Tunnel contractors keep asking us for a three-boom face drilling jumbo they can own and look after themselves. It drives to the face, drills the whole round from one set-up, then gets out of the way for charging. Plan on about 20 a year. The face is arched, up to 10.5 m wide and 7 m high, with holes 4 m deep and 45 mm across. Each drill needs 20 kN of feed force and 540 Nm at the rod, on the T38 shanks and R32 bits they already stock. When a boom is moved, its feed should stay within 5° of the tunnel line without re-aiming. Nothing may sink if a pump stops or a hose bursts.

The site gives 525 V, 190 kW at most, from a point up to 60 m behind the rig, and a 2 inch water line. Between faces it must travel without the cable, at 12 km/h on the flat and up 1 in 8 ramps. Keep the carrier under 3 m wide with its wheels straight and under 3.25 m high when travelling, and the whole rig under 42 t. It has to run on their 12.00 R24 tyres. The operator stands to drill, so give him overhead protection with 2 m of clear headroom.

Their own fitters will renew worn pivots and slides underground with hand tools and a portable press, so no machining on site. We're a heavy fabrication and machine shop, but none of our machines takes a finished boom or frame. Whatever needs a true hole has to get it before welding.

---

### What the face asks of one boom

The outermost hole lies 5.25 m from the centreline. I put the outer pivots 950 mm out, and let the booms swing ±45° and lift to 70°. Two load cases size the root:

- **Weight, level and fully out:** 2.6 t of boom at 3.9 m and 0.68 t of feed at 9.1 m give about 160 kNm (estimated masses).
- **Thrust at full swing:** the rod can run 5.1 m beside the upright pin, so 20 kN × 5.1 m = 102 kNm.

### Layout choices

| Choice | Alternative, sized at the brief's limits | Why it loses |
|---|---|---|
| Two cylinders below the boom, which together lift and against each other swing | Rotary swing actuator plus lift cylinder | The 230 kg roll actuator holds 34 kNm; 102 kNm needs about three, near 700 kg a boom, on a front axle estimated at 29 t of its 30 t |
| 4.35 m boom with 1.6 m telescope | Fixed 5.05 m boom | From straight ahead to 45° its head moves 1.57 m fore and aft, leaving 0.23 m of the 1.8 m feed extension for an uneven face |
| Feed cylinder with ropes, 2:1 | Direct cylinder | A 4.67 m stroke needs over 9.3 m extended; the feed is 6.5 m |
| Roof that lifts 700 mm | Fixed roof with 2 m headroom | Deck 1,225 + 2,000 + beam 50 + plate 12 = 3,287 mm, over the limit |

### Keeping the feed parallel

The head repeats the root's two-cylinder joint upside down. A flow divider sends half the oil from a root cylinder's rod side to the opposite head cylinder. The areas, 8,800 and 12,270 mm², move the head cylinder 0.72 times as far; the strokes, 465 and 655 mm, stand at 0.71. The head also has its own valves for trimming.

### The telescope is the tight section

A 200 mm tube with 25 mm wall slides in a 280 mm tube. Fully out, the rear slide ring bears an estimated 220 kN, 0.67 m behind the guide bush, middle to middle. That is 147 kNm. In its weakest direction, across the keyways, the tube has 493,000 mm³, so it would see 298 MPa in S355. A 180 mm tube with the same wall has 417,000 mm³ even without keyways, and in S355 would reach yield. The S690 asked for below would bear that, but the thinner tube would bend (200⁴ − 150⁴) / (180⁴ − 130⁴) = 1.4 times as far.

Two bronze keys in milled keyways stop it turning. They bear about 60 MPa at 14 kNm, and 105 MPa when the feed force adds 10 kNm.

### What each axis needs and gets

| Axis | Need | Available at 200 bar |
|---|---|---|
| Lift | About 200 kNm at floor level, weight plus 20 kN × 2 m of thrust; about 75 kNm of weight at 70° | 366 kNm low down; 158 kNm at 70°, where the lever is short |
| Swing at 45° | 102 kNm | 134 kNm |
| Telescope at 70° | 21 kN weight + 7 kN, the thrust's share along the boom | 100 kN |
| Head tilt | about 40 kNm | 85 kNm; about 48 at the −70° end |
| Head swing | 20 kN × 0.69 m = 14 kNm | 46 kNm |
| Roll | 14 to 15 kNm, estimated | 14 kNm; 34 holding |
| Feed tilt | about 22 kNm: 13 of weight and 20 kN × 0.45 m of thrust | 25 kNm |
| Feed extension | 20 kN plus pad pressure | 37 kN; below 26 behind the reducing valve it needs |

With weight and thrust together at full swing, one root cylinder takes an estimated 570 kN. On its 180 mm bore that is 224 bar, so it holds within 250 bar. Its 100 mm rod, taken as a pinned 2.02 m strut, buckles at 2,490 kN.

### Feed and drill

The ropes double the 20 kN, so the cylinder pushes 40 kN: 80 bar on an 80 mm bore. At full stroke 2.38 m of rod stands free. A 56 mm tube with 30 mm bore buckles at 162 kN, four times the load; a solid 45 mm rod would give only 1.8. The extension cylinder pulls the feed forward, so its rod is no strut under the drilling load. Drawing the feed back, it is one: its full push of 62 kN equals its buckling load, so that direction needs a pressure limit.

The drill's 250 Nm orbital motor drives through 16 and 35 teeth: 547 Nm before losses. Its piston gives 333 J at 60 blows a second, or 20 kW.

### True pivots without boring after welding

Each lug is bored alone, 0.2 mm over pin size, and each pair is welded up on a mandrel. Trial welds must show that the seams draw the holes by no more than that. In the main pivots, a screw at each end draws a slit sleeve on to the pin's taper and locks it in the lug. Only the pressed bronze bushes then turn and wear. The other cylinder pins have a head and lock nut, and keep up to 0.3 mm of play.

### Pieces at 20 rigs a year

| Family | Material | Process and what it asks |
|---|---|---|
| Frame, console, lugs | S355 | Sawn box and cut plate; holes before welding |
| Cross links, forks, heads, tilt casings | Cast steel | Sand cast, 60 to 120 of each a year; 2° draft on the links, stock on machined seats |
| Main pins, sleeves | 42CrMo4 | Turned, zinc-plated |
| Bushes, keys | Phosphor bronze | Turned; sawn |
| Telescope tube | S690; the model still has S355 | Milled keyways, then chrome; nothing welded to the sliding face |
| Feed beam | Aluminium 6063-T6 | Extruded; a 370 mm tail is welded to a 6 m length |
| Feed tracks, pads | Stainless 304, acetal | Roll-formed strips; sawn profile |
| Drill bodies | 42CrMo4 | Machined from tempered stock |
| Drill piston, gears | 16MnCr5 | Case-hardened and ground |
| Tanks, hoods, cabinet | S235; the oil tank's lid is S355 | Cut and folded |

Cylinders, roll actuators, axles, engine, gearbox, pumps, valves and switchgear are bought.

### Carrier and supply

Twinned front tyres share the boom load and end 1,250 mm from the centreline. A 170 kW diesel drives both axles. On 1 in 8, 37 t needs 45 kN for the slope and about 11 kN for rolling. Top gear at converter stall gives 847 Nm × 2.4 × 21 / 0.61 m = 70 kN.

Four jacks of 245 kN each lift the rig off its tyres for drilling. The front pair slides out to a 3.4 m spread.

Three 55 kW packs, one per boom, plus compressor, water pump and transformer make 189.5 kW of rated output, or about 260 A with motor losses and power factor. An 80 m cable runs from the reel through a 400 A slip ring.

### Hoses

Two wrapped bundles follow each boom. Hanging loops take up the telescope's stroke. On the feed, hoses pass round a drum of 170 mm radius, the least that the DN16 hose allows on the inside of its bend.

### Assembly and service

The frame is welded first, then takes the driveline, jacks, platform and power units. Each boom is built on a stand, from its outer member outward, and bolted on with twelve M24 screws. The feed follows. Keys, scraper, slide pads and guide bush are separate wearing pieces. To renew the guide bush, the fitters take off the front member and the telescope cylinder's front nut, unbolt the guide housing and draw the tube out. They then unscrew the slide ring from the tube's tail and slide the housing off there. With the scraper, its retainer and the keys out, the bush can be pressed out through the keys' slots.

### Check against the brief

| Target | Verdict |
|---|---|
| Face 10.5 × 7 m | Met at the widest point (11.8 m, boom level) and crown (8.1 m); shoulders and floor corners to be tested, as lift runs only from about −18° to 40° at full swing |
| 4 m holes | Met: 4.63 m |
| 45 mm bit, T38, R32 | Met: T38 to R32 rod with a 45 mm button bit |
| 20 kN feed | Met at 80 bar plus friction |
| 540 Nm | Missed by calculation: only 1% is left for gear losses, which usually take 2%. Needs a 125 cm³ motor for the 100 cm³ one, 547 × 1.25 = 684 Nm before losses, at a fifth less speed; to be tested |
| Parallel within 5° | Missed by calculation low down: from level to −30° of lift the head cylinders draw in 146 mm where parallel needs 123, about 7° off. The cylinders' anchor points or the divider's share must change, and the error be worked out over the whole face; then to be tested |
| Nothing sinks | Load-holding valves on the cylinders; to be tested |
| 525 V, 190 kW | Voltage met. Power missed with everything at full load: 189.5 kW is rated output, and motor losses of about 7% take the input to some 203 kW. Each pack's pumps must be limited to 50 kW, (150 + 24.5) × 1.07 = 187 kW, which may cost some drilling speed; the input is to be measured, as losses of 9% would already take it to 190 kW |
| 60 m to supply | Met: 80 m of cable |
| 2 inch water | Met: the line joins the oil cooler's 2 inch inlet |
| Travel without cable, 12 km/h, 1 in 8 | 14 km/h and 70 kN by calculation; to be tested. Up the ramp 170 kW / 56 kN allows 11 km/h at most; if the buyer wants 12 there too, it needs a stronger diesel |
| Carrier 3 m wide, 3.25 m high | Met: 2.68 m over the extinguisher, 2.92 m over the reel |
| 42 t | 37 t estimated; to be weighed, axle by axle: over 30 t at the front needs a heavier axle or lighter booms |
| 12.00 R24 tyres | Fit; about 7.3 t on each front tyre needs the maker's low-speed approval |
| 2 m headroom | Met: 2.22 m under the roof's turned-down edges, roof raised |
| Overhead protection | Fitted; strength to be tested |
| Renewal underground | To be tested |
| 20 a year | Processes chosen for it; capacity to be tested |

I accept these weak spots only with the changes named in them:

- The telescope tube has only about 1.2 against yield, where 1.5 is usual. It must be made of S690 steel, 690 / 298 = 2.3, whose flange weld needs preheating. Fatigue at that weld and along the keyways, which stronger steel hardly helps, is still to be worked out. The model that follows has neither this steel nor the other changes that this text asks for yet; all of them hold up its release.
- The roll actuator may need over 200 bar with the feed tilted square: 15 / 14 × 200 = 214 bar. Its maker must allow that, or a larger one takes its place.
- Sheave bearings carry 40 kN against 53 kN static, only 1.3 times. The drill's shocks come on top and must be worked out; if they use up the margin, larger bearings go in.
- Full extension force at full swing would make about 190 kNm, over the swing rating, so pad pressure must be turned down there. A reducing valve must see to that, not the operator: below 134 / 5.1 = 26 kN, yet above the 20 kN of feed force, or the pad leaves the rock. With weight and 20 kN a root cylinder already stands at 224 of its 250 bar, so whether a setting between the two serves is to be checked.
- The telescope's free rod alone buckles at about 148 kN, 1.5 times full push; its valve section needs a pressure limit.
- Parked, the outer booms' head pivots stand about 1.6 m from the centreline and the heads reach further, so the rig is wider than its carrier. The feeds then lie up to about 3.8 m high, so the booms must be lowered to travel under 3.25 m.
- Cable left wound on the reel cools poorly; its heating is to be tested. A switch that counts the reel's turns must keep the packs off until no more is wound than that test allows; the rest then lies behind the rig.

design.py (build123d, millimetres) builds the pieces and their assembly, and ends with product, the parts list, where each made piece names the folder of its shop programs. Its other words: bodies: what moves as one, the first standing still; joins: how the copies of a body hold; joints: a tree, each at 0 in the pose drawn; stops: copies that meet at the end of a range; loops: pins that close a linkage; couples: gears, screws, belts and cables; rolls: how it runs on the floor; cables: drawn only; order: each copy with the way it comes from, and how far; show: about six seconds of the product at work; along: threaded on before the wire is fixed; carries: the load of its use; yearly: how many are made in a year; spec: the ratings, loads, sizes and flows of such a product; drives: what moves each axis; tools: tool points with their payload. Part 1 of 7:

FILE: design.py
"""Three-boom electro-hydraulic face drilling jumbo."""

import functools
import math
from collections import defaultdict, namedtuple
from contextlib import contextmanager

from build123d import *


# ---- Carrier: y = 0 at the front axle, the booms point to -y
WIDTH, WHEELBASE, OVERHANG = 2500, 4000, 2440
SIDE, TAIL = WIDTH / 2, WHEELBASE + OVERHANG
TYRE_D, TYRE_W, RIM_D, DISC_OFFSET, DISC_T = 1220, 310, 610, 175, 12  # 12.00 R24
STUD_CIRCLE, STUDS, HUB_PILOT = 335, 10, 280  # ISO 4107 wheel mounting, with M24 bolts for its M22 studs and nuts
AXLE_Z, FRONT_HUB_X, REAR_HUB_X, KINGPIN_X = TYRE_D / 2, 908, 1160, 860
AXLE_BEAM, AXLE_PAD, AXLE_PAD_X, AXLE_BOLTS = 220, (200, 360, 40), 460, (100, 290)
STEER, ROCK, STEER_ARM, STEER_ROD_END, STEER_Z = 33, 8, (-55, -220), 430, -170  # the arms point at the middle of the front axle
STEER_OUTER, STEER_STROKE = 26.8, 105.2  # the outer wheel and the cylinder at full lock
TRUNNION_Y, TRUNNION_D, TRUNNION_BOLTS, BRIDGE_T, PINION_Y = 330, 160, (300, 0), 40, 440
SHAFT_FLANGE, SHAFT_CIRCLE, AXLE_RATIO = 150, 120, 21  # DIN 150 companion flange
RAIL_W, RAIL_H, RAIL_WALL, RAIL_OUT, RAIL_TOP = 200, 400, 30, 500, 1200
RAIL_IN, RAIL_X, RAIL_LOW = RAIL_OUT - RAIL_W, RAIL_OUT - RAIL_W / 2, RAIL_TOP - RAIL_H
CROSS, CROSS_YS, BEARER_YS = 200, (600, 2400, 4850, 6100), (1480, 2600)
BELLY_Y, BELLY_T = (1110, 2510), 40
DECK_T, DECK_Y, REAR_DECK_Y, REAR_DECK_X, BUMPER_T = 25, (1150, 2640), (4900, 6340), -845, 100
DECK = RAIL_TOP + DECK_T
CONSOLE_Y, CENTRE_Y, CONSOLE_T, CONSOLE_TOP, CENTRE_TOP, WEB_T, LID_T = 750, 430, 100, 2170, 2120, 40, 20
WEB_XS = (-1180, -640, 640, 1180)
HORN_T, HORN_LOW, HORN_TIP, COVER_T = 60, 760, 760, 20
NOSE_Y, NOSE_T, NOSE_HALF, NOSE_LOW, NOSE_APEX, NOSE_SLOPE = -990, 40, 970, 340, 880, 12
SLEEVE, SLEEVE_WALL, SLEEVE_L, JACK_BEAM, JACK_BEAM_WALL, JACK_BEAM_START = 250, 14, 965, 220, 16, 75
SLEEVE_CAP, JACK_FLANGE, JACK_STOP, APEX_RING_T = (240, 80, 40), (276, 390), (230, 40, 15), 25
JACK_X, JACK_YS, JACK_Z, JACK_BOLTS, JACK_PLATE_T, JACK_STROKE = 1015, (-860, 4850), 730, (230, 320), 40, 450
FRONT_WING = [(-700, 800), (-700, 970), (-450, 1290), (CONSOLE_Y, 1290)]
REAR_WING = [(3220, 1000), (3400, 1420), (4560, 1420), (4700, 1180)]
WING_T, FRONT_WING_W, WING_WEB_T, WING_SKIRT, WING_STAY, WING_STAY_Z = 10, 440, 20, 60, (60, 100, 6), 790
SIDE_PANEL_Y, SIDE_PANEL_Z, SIDE_PANEL_T = (1280, 1880), (500, RAIL_TOP), 6
POST_X, POST_YS, POST, POST_SLEEVE, SLEEVE_H, ROOF_Z, ROOF_T, ROOF_W, ROOF_Y = 680, (1280, 2460), 80, 90, 950, 2870, 12, 1600, (1040, 2530)
LAMP_X, LAMP_Y, LAMP_BOLTS, HEADLAMP_XS = 590, 1110, (120, 0), (300, 810)
PANEL_XS, PANEL_Y, PANEL_Z, PANEL_T = (-620, 0, 620), 1620, 2000, 5
PANEL = [(-290, -170), (290, -170), (290, -20), (215, 180), (-215, 180), (-290, -20)]
STICK_SPOTS, SWITCH_SPOTS, STOP_SPOT = [(x, -80) for x in (-210, -80, 80, 210)], [(x, 110) for x in (-150, -80, -10)], (130, 100)
PANEL_THREAD, PANEL_HOLE, PANEL_NOTCH = 22, 22.3, (3.2, 24.1)  # IEC 60947-5-1 controls: their bush, its hole, and the key notch's width and reach
SEAT_AT, SEAT_BOLTS, STATION_AT, STATION_BOLTS = (80, 2200), (240, 240), (-560, 2200), (240, 340)
LADDER_Y, LADDER_W, LADDER_LOW, RUNG_STEP = 2150, 480, 330, 280
VALVE_XS, VALVE_Z, VALVE_BOLTS = (-980, 0, 980), 1560, (400, 260)
CARRIER_VALVE_X, CARRIER_VALVE_BOLTS, FLUSHING_AT, FLUSHING_BOLTS, PORT_YS = 430, (300, 260), (220, 1900), (240, 180), (1194, 1286)
SHIELD_W, SHIELD_Y, SHIELD_T, SHIELD_BRIM, HATCH_XS, HATCH_Z, HATCH = 2350, 1420, 6, 50, (-770, 0, 770), 1570, (740, 600, 3)
DECK_WAYS, DECK_WAY_END, PANEL_WAY, LAMP_WAY = [(-1170, -760), (-260, 260), (760, 1170)], 1405, (-720, 1580), (-1120, 1370)
BULKHEAD_XS, BULKHEAD_Z, BULKHEAD_BOLTS = (-520, 520), 1960, (160, 280)
GEARBOX_Y, ENGINE_Y, RADIATOR_Y, CRANK_Z = 2780, 3400, 4480, 1150
PUMP_L, PUMP_BODY, PUMP_PILOT, PUMP_BOLTS, PUMP_SHAFT_L = 125, (120, 90), (101.6, 9), (146, 0), 41  # SAE B two-bolt flange
GEARBOX_FEET, ENGINE_FEET, FOOT_X, FOOT_T = (300,), (150, 800), 380, 25
BELL_D, BELL_T, BELL_PILOT, BELL_CIRCLE, BELL_SCREWS = 490, 15, (447.68, 6), 466.72, 12  # SAE J617 No. 2 flywheel housing
RUBBER_MOUNT = (75, 40)
EXHAUST_D, EXHAUST_X, EXHAUST = 90, 245, [(4310, 1300, 0), (4310, 1030, 0), (4750, 720, 0), (TAIL, 720, 0)]
EXHAUST_HANGER_YS, EXHAUST_SCREW_ZS = (5100, 5700), (870, 930)
# Each hose to the radiator: its outside diameter, its x and z, and the y at which it leaves the engine or the gearbox
Duct = namedtuple("Duct", "d x z start")
ENGINE_DUCTS = {"hot water": Duct(50, -170, 1720, 4130), "cold water": Duct(50, -280, 1330, 4080), "hot air": Duct(70, 230, 1710, 4100), "cold air": Duct(70, -285, 1450, 4100)}
GEARBOX_DUCTS = {"hot oil": Duct(28, 318, 1360, GEARBOX_Y + 220), "cold oil": Duct(28, 318, 1310, GEARBOX_Y + 220)}
HOOD_YS, HOOD_L, HOOD_HALF, HOOD_TOP, HOOD_T, HOOD_BOLTS = (3180, 4100), 916, 422, 1880, 3, (892, 700)
TANK_X, TANK_Y, TANK_H, TANK_T, TANK_LID_T = (-835, 565), (5660, 6330), 540, 8, 25  # 480 l
HAND_HOLES, HAND_HOLE_D, HAND_CIRCLE, HAND_SCREWS, TANK_DRAIN = [(-650, 1500), (100, 1500)], 260, 296, 8, (0, 5850)
PACK_XS, PACK_Y, PACK_CIRCLE, PACK_PILOT, PACK_SCREWS = (-600, -135, 330), 5995, 400, 350, 8  # IEC flange FF400
COMPRESSOR_AT, COMPRESSOR_BOLTS, WING_LOAD_Y, WING_BOLTS = (-420, 5200), (600, 400), 3970, (320, 320)
CABINET_Y, CABINET_Z, CABINET_D, CABINET_T, DOORS = (5020, 6220), (680, 1530), 350, 6, 3
DOOR, DOOR_WAY, DOOR_PITCH, DOOR_SEAL, DOOR_BED = (370, 810, 4), (340, 700), 390, 6, 4  # the foam is squeezed by a third
HINGE, HINGE_VS, DOOR_SWING, LOCK_X, LOCK_D, LOCK_REACH, LOCK_RAMP = (16, 100), (-290, 290), 90, -145, 20, 38, 2.5
HANDLE_V, HANDLE_HUB, HANDLE_SCREWS, PILOT_LAMPS = 100, 30, (0, 64), [(x, 220) for x in (-90, -30, 30, 90)]
GASKET_T, GASKET_SQUEEZE, EARTH_SPOT, DOOR_EARTH = 2, 0.3, (-190, 375), (120, 300)
GEAR_SPOTS = {"breaker": (0, 190), "auxiliaries": (295, 190), "plc": (-390, 190), "transformer": (380, -170)}
STARTER_SPOTS, GEAR_SCREWS = [(x, -170) for x in (-478, -304, 60)], (0, 260)
BOARD, BOARD_HOLES, BOARD_SPOT, STANDOFF_L = (120, 80, 1.6), (110, 70), (470, 220), 12
BOARD_TERMINALS = {"supply": (-35, -33), "loop": (0, 33), "engine": (0, -33), "coils": (35, -33)}
FUEL_Y, FUEL_H, FUEL_T, FUEL_LID_T, FUEL_BRIM = (5100, 6100), 480, 8, 12, 64
FUEL_X, FUEL_W = (SIDE + RAIL_OUT) / 2, SIDE - RAIL_OUT - 20
REEL_Y, REEL_Z, REEL_D, REEL_CORE, REEL_X, REEL_T, REEL_SHAFT, SPOKES = 5250, 2175, 1480, 800, (660, 1110), 8, 90, 12
STAND_XS, STAND_T, REEL_DRIVE_X, SLIP_RING_X = (580, 1190), 25, 440, 285
PILLOW_H, PILLOW_BOLTS, PILLOW_FOOT = 101.6, (262, 0), (327, 33, 88)  # UCP218
MAINS_D, MAINS_BEND, MAINS_CLAMP = 55, 168, (120, 30, 90)  # the trailing cable, its least radius, and its DIN 3015 clamp
LEAD_X = REEL_X[1] - MAINS_CLAMP[2] / 2
CORE_T, CORE_WAY, CORE_WAY_ANGLES, SHAFT_SLOT = 5, 64, (46, 78), (150, 60, 10)
COOLER_AT, COOLER_Z, COOLER_L, COOLER_BOLTS, COOLER_OUTLET = (400, 5330), 1380, 440, (130, 500), (-100, -150)
UNION_XS, UNION_Z, RETURN_X, RETURN_BEND, UNION = (-790, 40, 180, -100), 1520, -70, 260, (50, 92)
UNION_SPOTS = [*[(x, UNION_Z) for x in UNION_XS], (RETURN_X, COOLER_Z)]
FILLER_AT, FILLER_D, FUEL_OUTLET = (900, 6020), 80, (660, 5700)
SHELF_Z, SHELF_T = REEL_Z - PILLOW_H, 20
EXTINGUISHER_Z, EXTINGUISHER_BOLTS = 1520, (0, 560)
REAR_GUARD = [(-1180, 0, 0), (-1180, 1200, 0), (1180, 1200, 0), (1180, 0, 0)]
HANDRAIL = [(-300, 0, 0), (-300, 900, 0), (300, 900, 0), (300, 0, 0)]

# ---- Boom: x forward, y across, z up
MOUNT_X, MOUNT_Z, CENTRE_Z = 950, 1950, 1870
PLATE_W, PLATE_Z, PLATE_T = 600, (-645, 285), 50
PLATE_BOLTS = [(s * y, z) for s in (-1, 1) for y, z in ((170, 170), (240, 120), (240, 40), (240, -40), (220, -125), (60, -510))]
Link = namedtuple("Link", "span boss width height bore seat neck")
ROOT_LINK, HEAD_LINK = Link(160, 150, 150, 300, 95, 67, 130), Link(135, 120, 160, 160, 82, 65, 100)
FOOT_LINK, RAM_LINK = HEAD_LINK._replace(span=160, width=130, height=260, neck=70), Link(120, 100, 80, 110, 58, 60, 68)
FOOT_WEB_HS, LINK_BLEND = (250, 90), 8  # a foot link's neck is a web, which is so high at its two pins
STOP_HORNS = {ROOT_LINK: (72, 150), HEAD_LINK: (62, 90)}  # how far ahead of the upright pin a horn's tip lies, and the horn's height
HORN_END = 14  # the width of the tip
CLAMP_XS, CLAMP_PITCH = {FOOT_LINK: -47}, 90
ROOT_PIN, HEAD_PIN, PIN, COLLAR, END_PLAY, PIN_PLAY = 80, 70, 50, 5, 1, 0.1
TAPER, TAPER_LEAD, TAPER_STEP, TAKE_UP, SLIT = 1 / 5, 3, 1.5, 3, 4  # the expanding pins' ends, and how far their sleeves can still be drawn on
SLEEVE_GRIP = 0.06  # a sleeve's interference in its lug, once the taper has spread it
LUG_PLAY = 0.2  # each pair of lugs is welded up on a mandrel, and its holes are wider than the pin's size by what the seams may draw
ROOT_GAP, SWING_GAP, HEAD_GAP, WRIST_GAP, FOOT_GAP = (size + 2 * COLLAR + END_PLAY for size in (ROOT_LINK.width, ROOT_LINK.height, HEAD_LINK.width, HEAD_LINK.height, FOOT_LINK.height))
RAM_GAP, EAR_GAP = RAM_LINK.width + END_PLAY, RAM_LINK.height + END_PLAY
SWING_LUG_T, FOOT_LUG_T, HEAD_LUG_TS, EAR_T, RAM_LUG_T, LUG_WEB_T = 80, 60, (40, 60), 40, 25, 40
ROOT_CHEEK, HEAD_CHEEK, CLEVIS_GAP = 40, 30, FOOT_LINK.width + 2 * COLLAR + END_PLAY
ROOT_GRIP, HEAD_GRIP, CLEVIS_GRIP, RAM_GRIP = ROOT_GAP + 2 * ROOT_CHEEK, HEAD_GAP + 2 * HEAD_CHEEK, CLEVIS_GAP + 2 * HEAD_CHEEK, RAM_GAP + 2 * RAM_LUG_T
SWING_GRIP, WRIST_GRIP, FOOT_GRIP, EAR_GRIP = SWING_GAP + 2 * SWING_LUG_T, WRIST_GAP + sum(HEAD_LUG_TS), FOOT_GAP + 2 * FOOT_LUG_T, EAR_GAP + 2 * EAR_T
FOOT_LUG_W, LUG_RIB, LUG_RIB_Y = 160, (90, 45, 20), 60
COVER_H, LINK_DRAFT, CORE_STOCK, PRESS = 16, 2, 8, 0.1  # a bush's bore is turned larger by what it closes when pressed in
PIN_THREADS, STUD, FINE, STUD_NUT_H = {PIN: 45, HEAD_PIN: 65}, 30, 1.5, 30
DOWEL, SMALL_DOWEL, DOWEL_GRIP, DOWEL_SLIP = (14, 40), (5, 20), -0.03, 0.02  # DIN 6325; tight in one piece, sliding in the other
DOWEL_ROOM = 0.5  # where a spigot centres a flange and one dowel only clocks it
SWING_X, SWING, LIFT = 140, 45, (-30, 70)
SWING_STOP_T, HEAD_STOP_T = SWING_X - PLATE_T - ROOT_LINK.boss / 2, 20
ROOT_FOOT = (SWING_X, 220, -400)
BOOM_L, FORK_L, OUTER_D, OUTER_WALL, OUTER_END = 4350, 480, 280, 20, 2450
COLLAR_L, COLLAR_D, GUIDE_L, GUIDE_D, GUIDE_CIRCLE, GUIDE_SCREWS, FLANGE_T = 100, 318, 338, 260, 288, 12, 30
GUIDE_BUSH_D, GUIDE_BUSH_L, SCRAPER_T, SLIDE_RING_L, SLIDE_RING_LIP, SLIDE_RING_CIRCLE = 232, 160, 8, 70, 20, 175
INNER_D, INNER_WALL, INNER_X = 200, 25, (510, 2910)
KEY_W, KEY_H, KEY_L, KEYWAY_FLOOR, KEY_PLAY, KEY_SCREW_ZS = 32, 20, 165, 91, 0.2, (55, 100, 145)
RETAINER_T, RETAINER_CIRCLE, RETAINER_SCREWS = 5, 246, 6
FRONT_FLANGE_D, FRONT_CIRCLE, FRONT_SCREWS, SOCKET_L, SOCKET_D, SOCKET_RIBS = 298, 266, 8, 100, 238, (22.5, 157.5, 247.5, 292.5)
SLEEVE_D, FRONT_SLEEVE_L, REDUCER_L, FRONT_D, FRONT_WALL, FRONT_FORK_L = 220, 380, 100, 180, 20, 320
FRONT_TUBE_X = INNER_X[1] + FLANGE_T + SOCKET_L + FRONT_SLEEVE_L + REDUCER_L
Anchor = namedtuple("Anchor", "x radius splay")
ROOT_ANCHOR, HEAD_ANCHOR = Anchor(1640, 290, 34), Anchor(3240, 195, 40)
HEAD_FOOT, HEAD_BACK, HEAD_FRONT, ROLL_Z = (-55, 150, 250), 80, 380, 160
HEAD_CORNERS, HEAD_RECESS = [(0, -55), (160, 268), (-160, 268)], (88, 12, 125)  # the recess: across, up to, and from
HEAD_ROWS = [(HEAD_BACK, 1.0, 92), (170, 0.8, 103), (290, 0.3, 142), (HEAD_FRONT, 0.04, 160)]  # x, share of the corner triangle, corner radius
ROTARY_D, ROTARY_PILOT, ROTARY_CIRCLE, ROTARY_SCREWS, ROTARY_FLANGE_T, ROTARY_L = 230, 220, 280, 12, 25, 525
CASING_D, CASING_Y, CASING_NECK, CASING_FLANGE, CASING_CIRCLE, CASING_SEAT = 160, (-100, 404), 195, 250, 215, 22
CASING_BORE, CASING_ROOM, CASING_BACK, CASING_ANGLES = 106, 88, 188, (65, 90, 115, 245, 270, 295)
CROSS_SHAFT, CROSS_BUSH_D, CROSS_BUSH_L, CROSS_CIRCLE, CHEEK_T, CHEEK_BEVEL = 100, 112, 70, 56, 30, 13
FEED_OFFSET, HOLDER_W, HOLDER_H, HOLDER_WALL, HOLDER_X = 520, 160, 140, 10, (-720, 1380)
SEAT_XS, SEAT_T, LEVER_PIN, TILT_PIN_X, TILT_Y, ARM_W, ARM_L = (-520, 900), 20, (250, -200), 1150, 300, 120, 220
ROOT_GUARD = [(140, 0, 0), (330, 0, 0), (330, -480, 0), (-330, -480, 0), (-330, 0, 0), (-140, 0, 0)]
HEAD_GUARD = [(90, 0, 0), (260, 0, 0), (260, 300, 0), (-260, 300, 0), (-260, 0, 0), (-90, 0, 0)]
GUARD_D, ROOT_GUARD_XS, HEAD_GUARD_XS = 30, (1270, 1570), (3545, 3745)
GUARD_TUBE, GUARD_PLATE_Z, GUARD_RAIL_Z, BRACE_Z = (25, 3), (-350, -120), 220, (170, 85)
LIFTING_EYE_X, TELESCOPE_PORT_XS, PORT_PAD, PORT_PAD_Y, PORT_BLOCK_Y = 1400, (265, 355), (160, 64, 12), 126, 65
HANGER_XS, HANGER_REACH, HANGER_T, BIGHTS = ((2130, 3350), (2360, 3120)), (150, 80), 15, (1200, 1100)  # for each bundle, on the outer and the inner member
SKID, SKID_D, SKID_Y = [(-640, 0, 0), (-640, -260, 0), (1330, -260, 0), (1330, 0, 0)], 50, 30
HOOP, HOOP_D, HOOP_X = [(-105, 0, 0), (-105, 240, 0), (105, 240, 0), (105, 0, 0)], 20, 370
HEAD_HANDLE = [(-70, 300, 0), (-70, 440, 0), (70, 440, 0), (70, 300, 0)]

# Cylinders: bore, rod, outside, stroke, length closed, from the tail's pin or shoulder to the bore, length of the gland
# With the boom right out at full swing, weight and feed force push one root cylinder with 570 kN, or 224 bar, and pull one with 380 kN, or 216 bar.
# A flow divider passes half of a root cylinder's ring oil to a head cylinder, whose piston has 1.4 times that area, so that both run out together.
# The root cylinders' stroke ends the lift at 70 degrees. The strokes of both end short of the tripods' dead centres.
Ram = namedtuple("Ram", "bore rod outer stroke closed tail gland", defaults=[50])
ROOT_RAM, HEAD_RAM, TILT_RAM = Ram(180, 100, 205, 655, 1365, 135, 185), Ram(125, 60, 145, 465, 890, 100, 125), Ram(100, 50, 115, 490, 890, 90)
TELESCOPE_RAM, EXTENSION_RAM, FEED_RAM = Ram(80, 56, 95, 1600, 2740, 40), Ram(63, 40, 75, 1800, 2180, 40), Ram(80, 56, 92, 2334, 3920, 1300)
SPREAD_RAM, ROOF_RAM = Ram(50, 40, 62, 600, 830, 30), Ram(50, 40, 62, 700, ROOF_Z - ROOF_T - DECK, 30)
PISTON_L = 50
FEED_NECK_D, FEED_NECK_BORE, FEED_NECK_X = 73, 63, 46  # the feed barrel's slim ends, and where the rear one begins
FEED_ROD_BORE, FEED_ROD_END = 30, 60  # the feed rod's bore, and its solid end under the stud

# ---- Feed: x forward from the beam's rear end, z up from its underside
BEAM_L, BEAM_TAIL = 6370, 370  # the tail is welded on to a 6 m extrusion
BEAM_Z, BEAM_BACK, RAIL_TIP, RAIL_ZS, RAIL_FACE, BEAM_HALF, BEAM_WALL = 120, 4190, 115, (25, 165), 22, 84, 10
BEAM_FLOOR, BEAM_SCREWS = (12, 60), [(s * y, z) for s in (-1, 1) for y, z in ((72, 30), (91, 165))]
STRIP_T, STRIP_LIP, STRIPS = 1, 5, 4
BLOCK_BACK, BLOCK_MOUTH, BLOCK_FOOT, BLOCK_CAP, PAD_HALF, PAD_BACK, BLOCK_BOLT = 45, -20, 55, 45, 25, 29, 16
LONG_BLOCK, SHORT_BLOCK, BLOCK_END, PAD_HOLE = 360, 200, 40, 12.2
CARRIAGE_W, CARRIAGE_T, CARRIAGE_Z = 2 * (RAIL_TIP + BLOCK_BACK), 15, RAIL_ZS[1] + BLOCK_FOOT
CRADLE_X, CRADLE_L, SADDLE_XS, SADDLE_L, SADDLE_BOLTS = 950, 1012, (130, 3900), 220, [(-60, 0), (-10, 0)]
FEED_RAM_Z, LUG_HALF, SHEAVE_D, SHEAVE_Z, SHEAVE_BEARING, SHEAVE_NUT_H = 120, 40, 154, 140, (40, 62, 23), 9  # NA 4908 2RS and KM8
SHEAVE_AXLE, SHEAVE_W, SHEAVE_Y, SHEAVE_NUT_Y = SHEAVE_BEARING[0], SHEAVE_BEARING[2] - 1, LUG_HALF + SHEAVE_BEARING[2] / 2, LUG_HALF + SHEAVE_BEARING[2]
ROPE_D, ROPE_ZS, TERMINAL_L, TENSIONER_THREAD = 9, (73, 205), 60, (-40, 120)  # compacted rope that breaks at 75 kN
ROPE_PITCH, ROPE_GROOVE = 16 * ROPE_D, round(0.53 * ROPE_D, 1)  # DIN 15020 and DIN 15061
DRUM_AT, DRUM_D, DRUM_CORE, DRUM_H, DRUM_AXLE, HOSE_D, LINE_D = (-55, -60), 400, 340, 195, 40, 26, 16  # EN 857 2SC DN16 hose bends to 170 mm
DRILL_HOSES = {"left turn": (LINE_D, -62), "right turn": (LINE_D, -40), "return": (HOSE_D, -12), "pressure": (HOSE_D, 20), "air": (LINE_D, 48), "water": (LINE_D, 70)}
END_PLATE_T, GUIDE_T, GUIDE_X, GUIDE_BOLTS, GUIDE_SEAT, GUIDE_HALF, GUIDE_TOP = 20, 25, 80, (0, 110), 50, 105, 465
PAD_D, PAD_H, PAD_Z, SMALL_PAD_D, PAD_SCREW_Z, PAD_SCREWS, PAD_FLOOR = 245, 92, 262, 145, 225, (84, 0), 30
PAD_WALL, PAD_RIB, PAD_SOCKET, PAD_WAY = 16, 8, 30, 60
BRACKET_BOLTS, BRACKET_L, BRACKET_T, MANIFOLD_X, MANIFOLD_Z, MANIFOLD_SCREWS, MANIFOLD_T = (120, 140), 260, 15, 3300, 95, (110, 0), 20

# ---- Rock drill: x forward from its motor's end, on the rod's axis
FEED_FORCE, DRILL_TORQUE, FEED_KG, LONGEST_FEED_KG = 20000, 540, 665, 721
DRILL_X, DRILL_FOOT, DRILL_TOP = 342, 95, 88
DRILL_Z = CARRIAGE_Z + CARRIAGE_T + DRILL_FOOT
BACK_X, CYLINDER_X, MIDDLE_X, GEARCASE_X, GEAR_COVER_X, NOSE_X, DRILL_L = 125, 240, 520, 680, 790, 840, 1008
BODY_HALF, BODY_LOW, SIDE_BOLTS, DRILL_FEET = 75, 72, (100, 100), [(x, s * 25) for x in (185, 700) for s in (-1, 1)]
CASE_OUTLINE = [(-92, -DRILL_FOOT, 6), (150, -DRILL_FOOT, 20), (150, 10, 30), (62, DRILL_TOP, 30), (-62, DRILL_TOP, 20), (-92, 56, 20)]
COVER_SCREWS = [(-74, -76), (-64, 64), (64, 64), (126, 2), (131, -80)]
MODULE, CHUCK_TEETH, PINION_TEETH, GEAR_W, BACKLASH, PINION_ANGLE = 4, 35, 16, 40, 0.2, -25
GEAR_CENTRES = MODULE * (CHUCK_TEETH + PINION_TEETH) / 2
PINION_AT = (GEAR_CENTRES * math.cos(math.radians(PINION_ANGLE)), GEAR_CENTRES * math.sin(math.radians(PINION_ANGLE)))
MOTOR_EARS, MOTOR_PILOT, MOTOR_LEAN = 106, (82.55, 6), -36  # SAE A two-bolt flange
MOTOR_SCREWS = [(PINION_AT[0] + s * MOTOR_EARS / 2 * math.cos(math.radians(MOTOR_LEAN)), PINION_AT[1] + s * MOTOR_EARS / 2 * math.sin(math.radians(MOTOR_LEAN))) for s in (-1, 1)]
GEAR_ROOM, TAPER_BEARING, NEEDLE_BEARING, DRIVE_HEX = 56, (70, 100, 20), (35, 42, 20), 20  # bearings 32914 and HK 3520
CUP_W, CAGE_ROOM = 16, (90, 5)  # the cage stands out behind the cup, into a room of that bore and depth
CUP_SEAT, NEEDLE_SEAT, SHIM_T = TAPER_BEARING[1] - 0.06, NEEDLE_BEARING[1] - 0.05, 1
STEM, TAIL_STEM, LAND, LINER_D, LINER_L, SEAL_L, SEAL_WALL, LEAK_OFF = 38, 30, 44, 56, 60, 12, 5, 20
CUSHION, BLOW, PISTON_TRAVEL = 16, 44, 68  # the piston strikes 16 mm short of its front stop, and turns 8 mm short of the rear one
PISTON_PLAY, LAND_PLAY, DAMPER_PLAY, HEX_PLAY, MOTOR_WAY, SHAFT_WAY, SHANK_WAY = 0.06, 0.1, 0.08, 0.2, 36, 26, 64
OIL_WAY, OIL_PLUG, PILOT_WAY, PILOT_PLUG, LEAK_WAY, VENT, ACCUMULATOR_THREAD, PORT_DEPTH = 20, 22, 8, 10, 12, 6, 30, 22
GALLERY_Y, GALLERY_Z, PLUNGER_Z, PILOT_GALLERY_Z, CROSS_WAY_Z = 45, 20, 54, 44, 30
GALLERIES = [(-GALLERY_Y, GALLERY_Z), (-GALLERY_Y, -GALLERY_Z)]  # pressure and return
RETURN_PORT, REAR_PORT, ACCUMULATOR_PORT, DRAIN_PORT, PILOT_PORT = 36, 70, 100, 151, 183  # from the cylinder's rear face
FRONT_GROOVE, CUSHION_D, VALVE_GROOVE = (64, (201, 207)), LAND + 0.1, (50, (REAR_PORT - OIL_WAY / 2, REAR_PORT + OIL_WAY / 2))
PLUNGER_D, PLUNGER_TAIL, PLUNGER_ROOM, PLUNGER_STROKE, VALVE_COLLAR = 36, 28, 127, 8, (40, 4)
WAY_SEAL, VALVE_SEAL, SEAL_CORD, SEAL_BED = 22, 42, 2.5, 2  # bores of the O-rings between the sections, which are squeezed by a fifth
BODY_DOWELS, COVER_DOWELS, NOSE_CIRCLE = [(-26, -52), (26, -52)], [(-80, -40), (95, 25)], 130
AIR_X, AIR_Z, WATER_X, FLUSHING_D, NOSE_D, MOUTH_D, LIP_SQUEEZE = 762, 8, 915, 9.5, 108, 90, 0.14
SHANK_X, SHANK_L, SHANK_HEX, COUPLING, ROD_L, ROD_HEX, BIT_D, BIT_THREAD = 700, 435, 50, (55, 190), 4920, 35, 45, 32  # T38 and R32
SHANK_TAIL, THRUST_COLLAR, THRUST_GROOVE = 45, 30, (6, 1.5)  # the rotation bush's collar lies between the damper and the chuck
PORT_THREAD, PORT_STUD, PORT_SPOT = 18, 12, (30, 3)  # ISO 9974 M18 x 1.5, and its spot face

# ---- The three booms as they stand; hand: the side of the rotary unit on which the feed lies; hoses: the side of the feed that they run along
Stance = namedtuple("Stance", "mount hand swing lift telescope head_tilt head_swing roll tilt extension hoses")
BOOMS = {
    "left": Stance((-MOUNT_X, CONSOLE_Y, MOUNT_Z), -1, -8, 10, 50, -9, -23, -90, 14, 1600, 1),
    "centre": Stance((0, CENTRE_Y, CENTRE_Z), 1, 0, 10.5, 50, -15, 2, 90, 0, 400, 1),
    "right": Stance((MOUNT_X, CONSOLE_Y, MOUNT_Z), 1, 8.5, 8.5, 50, -12, 18, 90, 8.5, 1450, -1),
}

# ---- Materials and finishes
S355, S235, ALLOY, CASE = "structural steel S355", "mild steel S235", "alloy steel 42CrMo4", "case-hardening steel 16MnCr5"
CAST = "cast steel"  # G24Mn6, tempered by the foundry to a yield of 550 MPa
BRONZE, ALUMINIUM, STAINLESS, ACETAL = "phosphor bronze", "aluminium 6063-T6", "stainless steel 304", "acetal (POM)"
YELLOW, GREY, PALE, DARK, RED = "#f2b211 paint", "#7f8890 paint", "#d5d7d8 paint", "#2b2c2e paint", "#d23a1c paint"
STEEL, ZINC, CHROME, RUBBER, BLACK, EARTH = "steel", "zinc steel", "chrome", "black rubber", "black plastic", "green plastic"
CLEAR = {3: 3.2, 6: 6.6, 8: 9, 10: 11, 12: 13.5, 16: 17.5, 20: 22, 24: 25}  # ISO 273
DRILL_POINT = 118
COUNTERBORE, FLAT_HEAD, SUNK = 26, 2.24, 0.3  # for ISO 4762 M16; ISO 10642 heads in diameters, and how deep they lie
PITCH = {3: 0.5, 6: 1, 8: 1.25, 10: 1.5, 12: 1.75, 16: 2, 20: 2.5, 24: 3}
HEXAGON_HEADS = {10: (16, 6.4), 12: (18, 7.5), 16: (24, 10), 20: (30, 12.5), 24: (36, 15)}  # ISO 4017
SOCKET_HEADS = {3: (5.5, 2.5), 6: (10, 5), 8: (13, 6), 10: (16, 8), 12: (18, 10), 16: (24, 14)}  # ISO 4762

X, Y, Z = Vector(1, 0, 0), Vector(0, 1, 0), Vector(0, 0, 1)
CUT = Mode.SUBTRACT


# ======== Features that the pieces share

def sin(degrees):
    return math.sin(math.radians(degrees))


def cos(degrees):
    return math.cos(math.radians(degrees))


def tan(degrees):
    return math.tan(math.radians(degrees))


def span(ends):
    return ends[1] - ends[0]


def middle(ends):
    return (ends[0] + ends[1]) / 2


def at(x=0, y=0, z=0, up=Z, along=None):
    """A place whose z points up and whose x points along."""
    return Location(Plane((x, y, z), x_dir=along or (Y if abs(up.X) > 0.9 else X), z_dir=up))


def ring(d, count, start=0):
    return [(d / 2 * cos(start + 360 * k / count), d / 2 * sin(start + 360 * k / count)) for k in range(count)]


def grid(pitches, centre=(0, 0)):
    """The corners of a rectangle, or the ends of a line if one pitch is 0."""
    return sorted({(centre[0] + i * pitches[0] / 2, centre[1] + k * pitches[1] / 2) for i in (-1, 1) for k in (-1, 1)})


def oblong(u, v, r=0):
    """A rectangle's corners; u and v are sizes about 0, or (from, to)."""
    (u0, u1), (v0, v1) = (s if isinstance(s, tuple) else (-s / 2, s / 2) for s in (u, v))
    return [(u0, v0, r), (u1, v0, r), (u1, v1, r), (u0, v1, r)]


def both_sides(half):
    """A whole outline from its right half."""
    return [*half, *[(-p[0], *p[1:]) for p in reversed(half) if p[0]]]


def outline(corners):
    """A face through corners (u, v) or (u, v, radius)."""
    if sum(a[0] * b[1] - a[1] * b[0] for a, b in zip(corners, [*corners[1:], corners[0]])) < 0:
        corners = corners[::-1]
    points, turns, edges = [Vector(p[:2]) for p in corners], [], []
    for k, (corner, point) in enumerate(zip(corners, points)):
        if len(corner) > 2 and corner[2]:
            back, ahead = (points[k - 1] - point).normalized(), (points[(k + 1) % len(points)] - point).normalized()
            half = back.get_angle(ahead) / 2
            crown = point + (back + ahead).normalized() * (corner[2] / sin(half) - corner[2])
            turns.append([point + back * (corner[2] / tan(half)), crown, point + ahead * (corner[2] / tan(half))])
        else:
            turns.append([point])
    for turn, following in zip(turns, turns[1:] + turns[:1]):
        edges += [Edge.make_three_point_arc(*turn)] if len(turn) > 1 else []
        edges.append(Edge.make_line(turn[-1], following[0]))
    return Face(Wire(edges))


def slab(corners, height, place=Location(), mode=Mode.ADD):
    """An outline, extruded by a thickness about its plane, or (from, to)."""
    low, high = height if isinstance(height, tuple) else (-height / 2, height / 2)
    extrude(place * Pos(0, 0, low) * outline(corners), high - low, dir=Plane(place).z_dir, mode=mode)


def block(x, y, z, r=0, mode=Mode.ADD):
    slab(oblong(x, y, r), z, mode=mode)


def hexagon(flats, height, mode=Mode.ADD):
    slab(ring(flats / cos(30), 6), height, mode=mode)


def disc(d, height, place=Location(), mode=Mode.ADD):
    low, high = height if isinstance(height, tuple) else (-height / 2, height / 2)
    with Locations(place * Pos(0, 0, (low + high) / 2)):
        Cylinder(d / 2, high - low, mode=mode)


def spun(profile, place=Location(), mode=Mode.ADD):
    """A profile of (diameter, z) or (diameter, z, radius), revolved about z."""
    section = place * Location(Plane.XZ) * outline([(p[0] / 2, *p[1:]) for p in profile])
    revolve(section, Axis(place.position, Plane(place).z_dir), mode=mode)


def holes(d, spots, height, place=Location()):
    low, high = height if isinstance(height, tuple) else (-height / 2, height / 2)
    with Locations(*[place * Pos(u, v, (low + high) / 2) for u, v in spots]):
        Cylinder(d / 2, high - low, mode=CUT)


def dowel_holes(dowel, spots, z, fit=0):
    """Blind, in the face at that height."""
    holes(dowel[0] + fit, spots, dowel[1] + 2, at(0, 0, z))


def countersinks(d, spots, place):
    """Cones of 90 degrees that are d across on the face z = 0 of the place."""
    with Locations(*[place * Pos(u, v, -d / 4) for u, v in spots]):
        Cone(0, d / 2, d / 2, mode=CUT)


def pipe(d, wall, length):
    disc(d, (0, length))
    disc(d - 2 * wall, (0, length), mode=CUT)


def box_section(w, h, wall, length):
    """Hollow section to EN 10210, along z."""
    ends = length if isinstance(length, tuple) else (0, length)
    block(w, h, ends, 1.5 * wall)
    block(w - 2 * wall, h - 2 * wall, ends, wall / 2, CUT)


def eye_plate(radius, base, thickness, bore):
    """A lug round the origin whose flanks run to the first and last of the base's corners, counter-clockwise."""
    def touch(corner, side):
        angle = math.atan2(corner[1], corner[0]) + side * math.acos(radius / math.hypot(*corner[:2]))
        return radius * math.cos(angle), radius * math.sin(angle)
    slab([touch(base[0], -1), *base, touch(base[-1], 1)], thickness)
    disc(2 * radius, thickness)
    disc(bore, thickness, mode=CUT)


def folded(line, thickness, radius, width):
    """Sheet whose middle follows the line, with that inner radius at each bend; the bends run along z."""
    points = [Vector(p) for p in line]
    ways = [(b - a).normalized() for a, b in zip(points, points[1:])]
    faces = {1: [], -1: []}
    for point, before, after in zip(points, ways[:1] + ways, ways + ways[-1:]):
        mitre, turn = Z.cross(before + after) / (1 + before.dot(after)), before.cross(after).Z
        for side, corners in faces.items():
            corner = point + mitre * (side * thickness / 2)
            corners.append((corner.X, corner.Y, 0 if abs(turn) < 1e-6 else radius + thickness * (turn * side < 0)))
    slab(faces[1] + faces[-1][::-1], width)


def bent(points, d, wall=0):
    """Tube or rod along the points, bent at twice its diameter."""
    with BuildLine() as path:
        FilletPolyline(*points, radius=2 * d)
    with BuildSketch(Plane(points[0], z_dir=Vector(points[1]) - Vector(points[0]))) as section:
        Circle(d / 2)
        if wall:
            Circle(d / 2 - wall, mode=CUT)
    sweep(section.sketch, path.wire())


def spur_teeth(count, height):
    """Involute teeth of 20 degrees, the first on +x."""
    pitch = MODULE * count / 2
    base, root, tip = pitch * cos(20), pitch - 1.25 * MODULE, pitch + MODULE

    def flank(r, tooth, side):
        pressure = math.acos(min(base / r, 1))
        half = (math.pi * MODULE / 2 - BACKLASH) / (2 * pitch) + tan(20) - math.radians(20) - math.tan(pressure) + pressure
        angle = 2 * math.pi * tooth / count + side * half * max(base / r, 1)
        return r * math.cos(angle), r * math.sin(angle)
    radii = [max(base, root) + (tip - max(base, root)) * k / 4 for k in range(5)]
    with BuildSketch(Plane.XY.offset(height[0])) as wheel:
        with BuildLine():
            for k in range(count):
                for side in (-1, 1):
                    Spline(*[flank(r, k, side) for r in radii])
                    if root < base:
                        Line(flank(root, k, side), flank(base, k, side))
                RadiusArc(flank(tip, k, -1), flank(tip, k, 1), -tip)
                RadiusArc(flank(root, k, 1), flank(root, k + 1, -1), -root)
        make_face()
    extrude(wheel.sketch, span(height), dir=Z)


PIECES = {}


def title(make):
    return make.__name__.removeprefix("make_").replace("_", " ").capitalize()


def made(material, finish, **more):
    """Enters a piece that the shop makes in the parts list."""
    def enter(make):
        PIECES[title(make)] = {"folder": make.__name__.removeprefix("make_"), "material": material, "finish": finish, **more}
        return functools.cache(make)
    return enter


def bought(name, finish=None, kg=None, material=STEEL, **more):
    """Enters a bought piece in the parts list."""
    def enter(make):
        looks = {"finish": finish, "material": material} if finish else {}
        PIECES[title(make)] = {"bought": name, **looks, **({"grams": kg * 1000} if kg else {}), **more}
        return functools.cache(make)
    return enter


def thread(d, z, male=True, pitch=None, spots=((0, 0),), place=Location()):
    ends = [[list((place * Pos(u, v, w)).position) for w in z] for u, v in spots]
    return [{"male": male, "d": d, "pitch": pitch or PITCH[d], "from": a, "to": b} for a, b in ends]


# ======== Boom: support plate, links and pins

@made(S355, YELLOW)
def make_support_plate():
    half, corner = PLATE_W / 2, 70
    with BuildPart() as piece:
        slab(both_sides([(half, PLATE_Z[0], 30), (half, PLATE_Z[1] - corner, 30), (half - corner, PLATE_Z[1], 30)]), PLATE_T)
        holes(CLEAR[24], PLATE_BOLTS, PLATE_T)
    return piece.part


def straight_lug(radius, reach, foot, thickness, pin):
    with BuildPart() as piece:
        eye_plate(radius, [(reach, -foot / 2), (reach, foot / 2)], thickness, pin + LUG_PLAY)
    return piece.part


@made(S355, YELLOW)
def make_swing_lug():
    return straight_lug(radius=80, reach=SWING_X - PLATE_T, foot=210, thickness=SWING_LUG_T, pin=ROOT_PIN)


EAR_REACH = HEAD_BACK - HEAD_FOOT[0]


@made(S355, YELLOW)
def make_foot_lug():
    return straight_lug(radius=72, reach=SWING_X - PLATE_T, foot=FOOT_LUG_W, thickness=FOOT_LUG_T, pin=HEAD_PIN)


@made(S355, YELLOW)
def make_foot_web():
    """Ties two foot lugs together behind their link."""
    with BuildPart() as piece:
        block(FOOT_LUG_W - 20, FOOT_GAP, LUG_RIB[2])
    return piece.part


@made(S355, YELLOW)
def make_lug_rib():
    length, height, thickness = LUG_RIB
    with BuildPart() as piece:
        slab([(0, 0), (length, 0), (length, 8), (8, height), (0, height)], thickness)
    return piece.part


@made(S355, YELLOW)
def make_head_ear():
    return straight_lug(radius=48, reach=EAR_REACH, foot=98, thickness=EAR_T, pin=PIN)


@made(S355, YELLOW)
def make_ear_web():
    """Ties two ears together behind their link, against the upright share of the cylinder's pull."""
    with BuildPart() as piece:
        block((RAM_LINK.boss / 2 + 7, EAR_REACH), EAR_GAP, LUG_WEB_T)
    return piece.part


@made(S355, YELLOW)
def make_head_lug():
    return straight_lug(radius=64, reach=HEAD_BACK, foot=112, thickness=HEAD_LUG_TS[0], pin=HEAD_PIN)


@made(S355, YELLOW)
def make_thrust_lug():
    return straight_lug(radius=64, reach=HEAD_BACK, foot=150, thickness=HEAD_LUG_TS[1], pin=HEAD_PIN)


@made(S355, YELLOW)
def make_short_lug():
    return straight_lug(radius=48, reach=HEAD_BACK, foot=100, thickness=RAM_LUG_T, pin=PIN)


def anchor_lug(anchor, tube, pin, behind, ahead):
    """Stands on a boom tube and holds a cylinder's ball eye."""
    drop = anchor.radius - math.sqrt(tube ** 2 - RAM_GAP ** 2) / 2
    with BuildPart() as piece:
        eye_plate(pin + 2, [(-behind, 12 - drop), (-behind, -drop), (ahead, -drop), (ahead, 12 - drop)], RAM_LUG_T, pin + LUG_PLAY)
    return piece.part


ANCHOR_CLAMPS, ANCHOR_WEB_X = [(-30, -90), (160, -90)], 105  # too wide for the vise, a root anchor is screwed to the mill's plate


@made(S355, YELLOW)
def make_root_anchor():
    with BuildPart() as piece:
        add(anchor_lug(ROOT_ANCHOR, OUTER_D, HEAD_PIN, behind=70, ahead=340))
        holes(CLEAR[8], ANCHOR_CLAMPS, RAM_LUG_T)
    return piece.part


@made(S355, YELLOW)
def make_anchor_web():
    """Ties two root anchors together ahead of the ball eye, against the sideways share of the cylinder's force."""
    with BuildPart() as piece:
        block(RAM_GAP, (OUTER_D / 2 - ROOT_ANCHOR.radius, 0), RAM_LUG_T)
    return piece.part


@made(S355, YELLOW)
def make_head_anchor():
    return anchor_lug(HEAD_ANCHOR, SLEEVE_D, PIN, behind=195, ahead=56)


def stop_horns(link):
    """At the end of the swing, the back of one horn lies flat on its stop."""
    (ahead, height), radius = STOP_HORNS[link], link.boss / 2
    reach = ((ahead - HORN_END) * cos(SWING) + radius) / sin(SWING)
    half = [(-radius * cos(SWING), radius * sin(SWING), 0), (ahead - HORN_END, reach, 3), (ahead, reach, 3)]
    with BuildPart() as horns:
        slab([*half, (ahead + reach * tan(LINK_DRAFT), 0), *[(x, -y, r) for x, y, r in reversed(half)]], height)
        slab(both_sides([(0, -height / 2), (reach, reach * tan(LINK_DRAFT) - height / 2), (reach, height / 2 - reach * tan(LINK_DRAFT)), (0, height / 2)]), 2 * reach, at(up=X), Mode.INTERSECT)
    return horns.part


def link_blank(link, stock=0):
    """An upright boss at the origin and a level one ahead of it; parted at y = 0."""
    half = link.width / 2 + stock
    end = link.boss - 2 * half * tan(LINK_DRAFT)
    with BuildPart() as piece:
        disc(link.boss, link.height, at(along=-X))
        spun([(0, -half), (end, -half), (link.boss, 0), (end, half), (0, half)], at(link.span, up=Y))
        if link is FOOT_LINK:  # the upright share of the cylinder's force, 340 kN, bends the web with 80 MPa
            root, tip = FOOT_WEB_HS
            web = at(up=Y) * outline([(0, -root / 2), (link.span, -tip / 2), (link.span, tip / 2), (0, root / 2)])
            extrude(web, link.neck / 2, both=True, taper=LINK_DRAFT)
            fillet(piece.edges().filter_by(lambda edge: abs(abs(edge.center().Y) - link.neck / 2) < 0.01 and edge.is_interior), LINK_BLEND)
        else:
            spun([(0, 0), (link.neck + 8, 0), (link.neck - 2, link.span), (0, link.span)], at(up=X))
            fillet(piece.edges().filter_by(GeomType.BSPLINE), min((link.width - link.neck) / 2 - 2, LINK_BLEND))
        if link in STOP_HORNS:
            add(stop_horns(link))
    return piece.part


def grease_points(link):
    way = Y.rotate(Axis.Z, SWING if link in STOP_HORNS else 0)
    return [at(*way * (link.boss / 2), up=way, along=Z), at(link.span, 0, link.boss / 2)]


def clamp_holes(link):
    """Lying down, a tall link is too wide for the vise, and is screwed to the mill's plate through these"""
    return grid((0, CLAMP_PITCH), (CLAMP_XS[link], 0))


def cross_link(link):
    """Each boss is cored through, and has a bush seat at both ends."""
    with BuildPart() as piece:
        add(link_blank(link))
        for x, axis, half in ((0, Z, link.height / 2), (link.span, Y, link.width / 2)):
            floor = max(half - link.seat, 0)
            waist = [(link.bore - CORE_STOCK, floor), (link.bore, floor)] if floor else []
            end = [*waist, (link.bore, half - 1), (link.bore + 2, half), (0, half)]
            spun([*[(d, -z) for d, z in reversed(end)], *end], at(x, up=axis), CUT)
        for place in grease_points(link):
            disc(8, (-link.boss / 2, 1), place, CUT)
        if link in CLAMP_XS:
            holes(CLEAR[8], clamp_holes(link), link.boss, at(up=Y))
    return piece.part


@made(CAST, YELLOW)
def make_root_link():
    return cross_link(ROOT_LINK)


@made(CAST, YELLOW)
def make_head_link():
    return cross_link(HEAD_LINK)


@made(CAST, YELLOW)
def make_foot_link():
    return cross_link(FOOT_LINK)


@made(CAST, YELLOW)
def make_cylinder_link():
    return cross_link(RAM_LINK)

def collar_bush(bore, seat, length, collar):
    """Pressed in down to its collar, which takes the thrust."""
    bore, outside = bore + PRESS, seat + PRESS
    with BuildPart() as piece:
        spun([(bore, -length), (outside - 1, -length), (outside, 2 - length), (outside, 0), (collar, 0), (collar, COLLAR), (bore + 2, COLLAR), (bore, COLLAR - 1)])
    return piece.part


@made(BRONZE, "bronze")
def make_root_bush():
    return collar_bush(ROOT_PIN, ROOT_LINK.bore, length=65, collar=130)


@made(BRONZE, "bronze")
def make_head_bush():
    return collar_bush(HEAD_PIN, HEAD_LINK.bore, length=60, collar=110)


@made(BRONZE, "bronze")
def make_link_bush():
    bore, outside, length = PIN + PRESS, RAM_LINK.bore + PRESS, 35
    with BuildPart() as piece:
        spun([(bore, -length), (outside - 1, -length), (outside, 2 - length), (outside, 0), (bore + 1, 0), (bore, -0.5)])
    return piece.part


@made(BRONZE, "bronze")
def make_cross_bush():
    return collar_bush(CROSS_SHAFT, CROSS_BUSH_D, length=CROSS_BUSH_L, collar=136)


def taper_d(d, depth):
    """An expanding pin's diameter, so far into its lug."""
    return d - 2 * TAPER_STEP - (depth - TAPER_LEAD) * TAPER


def expanding_pin(d, grip, *lugs):
    """Runs from the lower lug's outer face to the upper one's. At each end a bolt draws a slit sleeve on to the taper, and locks the pin in its lug."""
    lower, upper = ([(d - PIN_PLAY, grip / 2 - lug), (taper_d(d, TAPER_LEAD), grip / 2 - lug + TAPER_LEAD), (taper_d(d, lug), grip / 2), (0, grip / 2)] for lug in (lugs[0], lugs[-1]))
    with BuildPart() as piece:
        spun([*[(size, -z) for size, z in reversed(lower)], *upper])
        for way in (Z, -Z):
            disc(16, (grip / 2 - 45, grip / 2), at(up=way), CUT)
    return piece.part


@made(ALLOY, ZINC)
def make_root_pin():
    return expanding_pin(ROOT_PIN, ROOT_GRIP, ROOT_CHEEK)


@made(ALLOY, ZINC)
def make_swing_pin():
    return expanding_pin(ROOT_PIN, SWING_GRIP, SWING_LUG_T)


@made(ALLOY, ZINC)
def make_head_pin():
    return expanding_pin(HEAD_PIN, HEAD_GRIP, HEAD_CHEEK)


@made(ALLOY, ZINC)
def make_clevis_pin():
    return expanding_pin(HEAD_PIN, CLEVIS_GRIP, HEAD_CHEEK)


@made(ALLOY, ZINC)
def make_foot_pin():
    return expanding_pin(HEAD_PIN, FOOT_GRIP, FOOT_LUG_T)


@made(ALLOY, ZINC)
def make_wrist_pin():
    return expanding_pin(HEAD_PIN, WRIST_GRIP, HEAD_CHEEK, FOOT_LUG_T)


def sleeve_blank(d, lug):
    """As it lies spread in its lug, whose outer face is z = 0."""
    outside, start = d + LUG_PLAY + SLEEVE_GRIP, TAPER_LEAD + TAKE_UP
    with BuildPart() as piece:
        spun([(taper_d(d, start), start - lug), (outside - 1, start - lug), (outside, start - lug + 1), (outside, TAKE_UP), (taper_d(d, lug + TAKE_UP), TAKE_UP)])
    return piece.part


def taper_sleeve(d, lug):
    with BuildPart() as piece:
        add(sleeve_blank(d, lug))
        block((0, d), SLIT, 2 * lug, mode=CUT)
    return piece.part


@made(ALLOY, ZINC)
def make_root_sleeve():
    return taper_sleeve(ROOT_PIN, ROOT_CHEEK)


@made(ALLOY, ZINC)
def make_swing_sleeve():
    return taper_sleeve(ROOT_PIN, SWING_LUG_T)


@made(ALLOY, ZINC)
def make_head_sleeve():
    return taper_sleeve(HEAD_PIN, HEAD_CHEEK)


@made(ALLOY, ZINC)
def make_foot_sleeve():
    return taper_sleeve(HEAD_PIN, FOOT_LUG_T)


@made(ALLOY, ZINC)
def make_pin_cover():
    """Bears on the sleeve alone, clear of pin and lug."""
    d = ROOT_PIN + 10
    with BuildPart() as piece:
        spun([(CLEAR[16], 0), (d, 0), (d, COVER_H - 2), (d - 4, COVER_H), (CLEAR[16], COVER_H)])
    return piece.part


def nutted_pin(d, grip):
    screw = PIN_THREADS[d]
    shank, shoulder, tip, relief = d - PIN_PLAY, 6 - grip, -grip - 17, screw - 2.4
    with BuildPart() as piece:
        spun([(0, tip), (screw - 3, tip), (screw, tip + 1.5), (screw, shoulder - 4), (relief, shoulder - 4), (relief, shoulder),
              (shank - 2, shoulder), (shank, shoulder + 1), (shank, 0), (d + 13, 0), (d + 13, 6), (d + 9, 8), (0, 8)])
    return piece.part


def pin_thread(d, grip):
    return thread(PIN_THREADS[d], (-grip - 17, 2 - grip), pitch=FINE)


@made(ALLOY, ZINC, threads=pin_thread(PIN, RAM_GRIP))
def make_cylinder_pin():
    return nutted_pin(PIN, RAM_GRIP)


@made(ALLOY, ZINC, threads=pin_thread(HEAD_PIN, RAM_GRIP))
def make_anchor_pin():
    return nutted_pin(HEAD_PIN, RAM_GRIP)


@made(ALLOY, ZINC, threads=pin_thread(PIN, EAR_GRIP))
def make_ear_pin():
    return nutted_pin(PIN, EAR_GRIP)


# ======== Boom: outer member, telescope and front member

Fork = namedtuple("Fork", "length tube tip eye gap grip throat floor room pin")
ROOT_FORK = Fork(FORK_L, OUTER_D, 262, 80, ROOT_GAP, ROOT_GRIP, 115, 170, (120, 220), ROOT_PIN)
FRONT_FORK = Fork(FRONT_FORK_L, FRONT_D, 250, 65, HEAD_GAP, HEAD_GRIP, 80, 125, (110, 130), HEAD_PIN)
EYE_RIM = 3  # of the eye, round its faced boss
TELESCOPE_PORTS, PORT_WAY = [(x, 0) for x in TELESCOPE_PORT_XS], 25


def fork_blank(fork):
    """Round where it meets the tube, flattened toward the eye; parted at z = 0."""
    rise = fork.tube / 2 + 6
    with BuildPart() as piece:
        with BuildSketch(Plane.XZ) as side:
            Circle(fork.eye)
            lean = math.degrees(math.atan2(rise, fork.length) + math.acos(fork.eye / math.hypot(rise, fork.length)))
            Polygon((fork.eye * cos(lean), -fork.eye * sin(lean)), (fork.length, -rise), (fork.length, rise), (fork.eye * cos(lean), fork.eye * sin(lean)), align=None)
        extrude(amount=fork.tube, both=True)
        shoulder = [(fork.tip, fork.throat), (fork.tube, fork.length - 50)] if fork.tip > fork.tube else []
        spun([(0, -fork.eye - 1), (fork.tip, -fork.eye - 1), *shoulder, (fork.tube, fork.length - 8), (fork.tube - 30, fork.length), (0, fork.length)], at(up=X), Mode.INTERSECT)
    return piece.part


def boom_fork(fork):
    with BuildPart() as piece:
        add(fork_blank(fork))
        disc(2 * (fork.eye - EYE_RIM), fork.grip, at(up=Y))
        spun([(0, fork.floor), (fork.room[0], fork.floor, 10), (fork.room[1], fork.length), (0, fork.length)], at(up=X), CUT)
        block((-2 * fork.eye, fork.throat), fork.gap, fork.tube, 12, CUT)
        for way in (Y, -Y):
            disc(2 * fork.eye, (fork.grip / 2, fork.tube), at(up=way), CUT)
        disc(fork.pin + LUG_PLAY, fork.grip, at(up=Y), CUT)
    return piece.part


@made(CAST, YELLOW)
def make_root_fork():
    with BuildPart() as piece:
        add(boom_fork(ROOT_FORK))
        disc(STUD + 1, (ROOT_FORK.throat, ROOT_FORK.floor), at(up=X), CUT)
        slab(oblong(*PORT_PAD), (PORT_PAD_Y, OUTER_D), at(middle(TELESCOPE_PORT_XS), up=-Y), CUT)
        holes(PORT_WAY, TELESCOPE_PORTS, (0, OUTER_D), at(up=-Y))
    return piece.part


@made(CAST, YELLOW)
def make_front_fork():
    return boom_fork(FRONT_FORK)


@made(S355, YELLOW)
def make_swing_stop():
    """A pad on the support plate; the stalled swing presses the link's horn on it with 95 MPa."""
    with BuildPart() as piece:
        block((90, 160), STOP_HORNS[ROOT_LINK][1], SWING_STOP_T, 6)
    return piece.part


@made(S355, YELLOW)
def make_head_stop():
    """A pad that follows the edge of the head's back; the stalled swing presses the link's horn on it with 100 MPa."""
    half = STOP_HORNS[HEAD_LINK][1] / 2
    with BuildPart() as piece:
        slab([(65, -half, 6), (102, -half, 6), (130, 10, 6), (130, half, 6), (65, half, 6)], HEAD_STOP_T)
    return piece.part


GUIDE_DOWELS, FRONT_DOWELS, CASING_DOWELS = ring(GUIDE_CIRCLE, 1, 90), ring(FRONT_CIRCLE, 1, 67.5), ring(CASING_CIRCLE, 2, 15) + ring(CASING_CIRCLE, 2, -15)
KEY_BACK, KEY_SCREWS, KEY_SCREW_HEAD = KEYWAY_FLOOR + 0.5 + KEY_H, [(z, 0) for z in KEY_SCREW_ZS], GUIDE_D / 2 - 2 * SUNK
GUIDE_GREASE, CASING_GREASE = at(0, GUIDE_D / 2, 150, up=Y), at(CASING_D / 2, 150, up=X)


@made(S355, YELLOW)
def make_outer_tube():
    with BuildPart() as piece:
        pipe(OUTER_D, OUTER_WALL, OUTER_END - FORK_L)
    return piece.part


@made(S355, YELLOW)
def make_lifting_eye():
    with BuildPart() as piece:
        eye_plate(36, [(-60, -40), (60, -40)], 20, 36)
    return piece.part


@made(S355, PALE)
def make_hose_hanger():
    """Stands out from a boom tube's flank; a bundle and a hose go through it into their bight under the telescope."""
    with BuildPart() as piece:
        eye_plate(60, [(HANGER_REACH[0], -55), (HANGER_REACH[0], 55)], HANGER_T, BUNDLE_D + 4)
        holes(LINE_D + 14, [(-span(HANGER_REACH), 0)], HANGER_T)
    return piece.part


@made(S355, YELLOW)
def make_outer_collar():
    bore = OUTER_D - 2 * OUTER_WALL + 2
    with BuildPart() as piece:
        spun([(bore, 0), (OUTER_D, 0), (COLLAR_D, 40), (COLLAR_D, COLLAR_L), (bore + 2, COLLAR_L), (bore, COLLAR_L - 1)])
        holes(16, ring(GUIDE_CIRCLE, GUIDE_SCREWS, 15), (COLLAR_L - 34, COLLAR_L))
        dowel_holes(DOWEL, GUIDE_DOWELS, COLLAR_L, DOWEL_GRIP)
    return piece.part


@made(S355, YELLOW)
def make_guide_housing():
    """The two keys that it holds take the boom's twist, so that the bush carries none."""
    spigot, relief, seat = OUTER_D - 2 * OUTER_WALL + 1.8, INNER_D + 3, GUIDE_L - SCRAPER_T - GUIDE_BUSH_L
    with BuildPart() as piece:
        spun([(relief, -8), (spigot - 2, -8), (spigot, -7), (spigot, 0), (COLLAR_D, 0), (COLLAR_D, FLANGE_T), (GUIDE_D, FLANGE_T), (GUIDE_D, GUIDE_L - 1),
              (GUIDE_D - 2, GUIDE_L), (GUIDE_BUSH_D + 2, GUIDE_L), (GUIDE_BUSH_D, GUIDE_L - 1), (GUIDE_BUSH_D, seat), (relief, seat)])
        holes(CLEAR[16], ring(GUIDE_CIRCLE, GUIDE_SCREWS, 15), (0, FLANGE_T))
        holes(6, ring(RETAINER_CIRCLE, RETAINER_SCREWS), (GUIDE_L - 16, GUIDE_L))
        dowel_holes(DOWEL, GUIDE_DOWELS, 0, DOWEL_ROOM)
        block(2 * KEY_BACK, KEY_W + KEY_PLAY / 2, 2 * GUIDE_L, mode=CUT)
        for flank in (at(up=way, along=Z) for way in (X, -X)):
            holes(CLEAR[10], KEY_SCREWS, (KEY_BACK, GUIDE_D / 2), flank)
            countersinks(10 * FLAT_HEAD + 4 * SUNK, KEY_SCREWS, flank * Pos(0, 0, GUIDE_D / 2))
        disc(8, (-GUIDE_D / 2, 0), GUIDE_GREASE, CUT)
    return piece.part
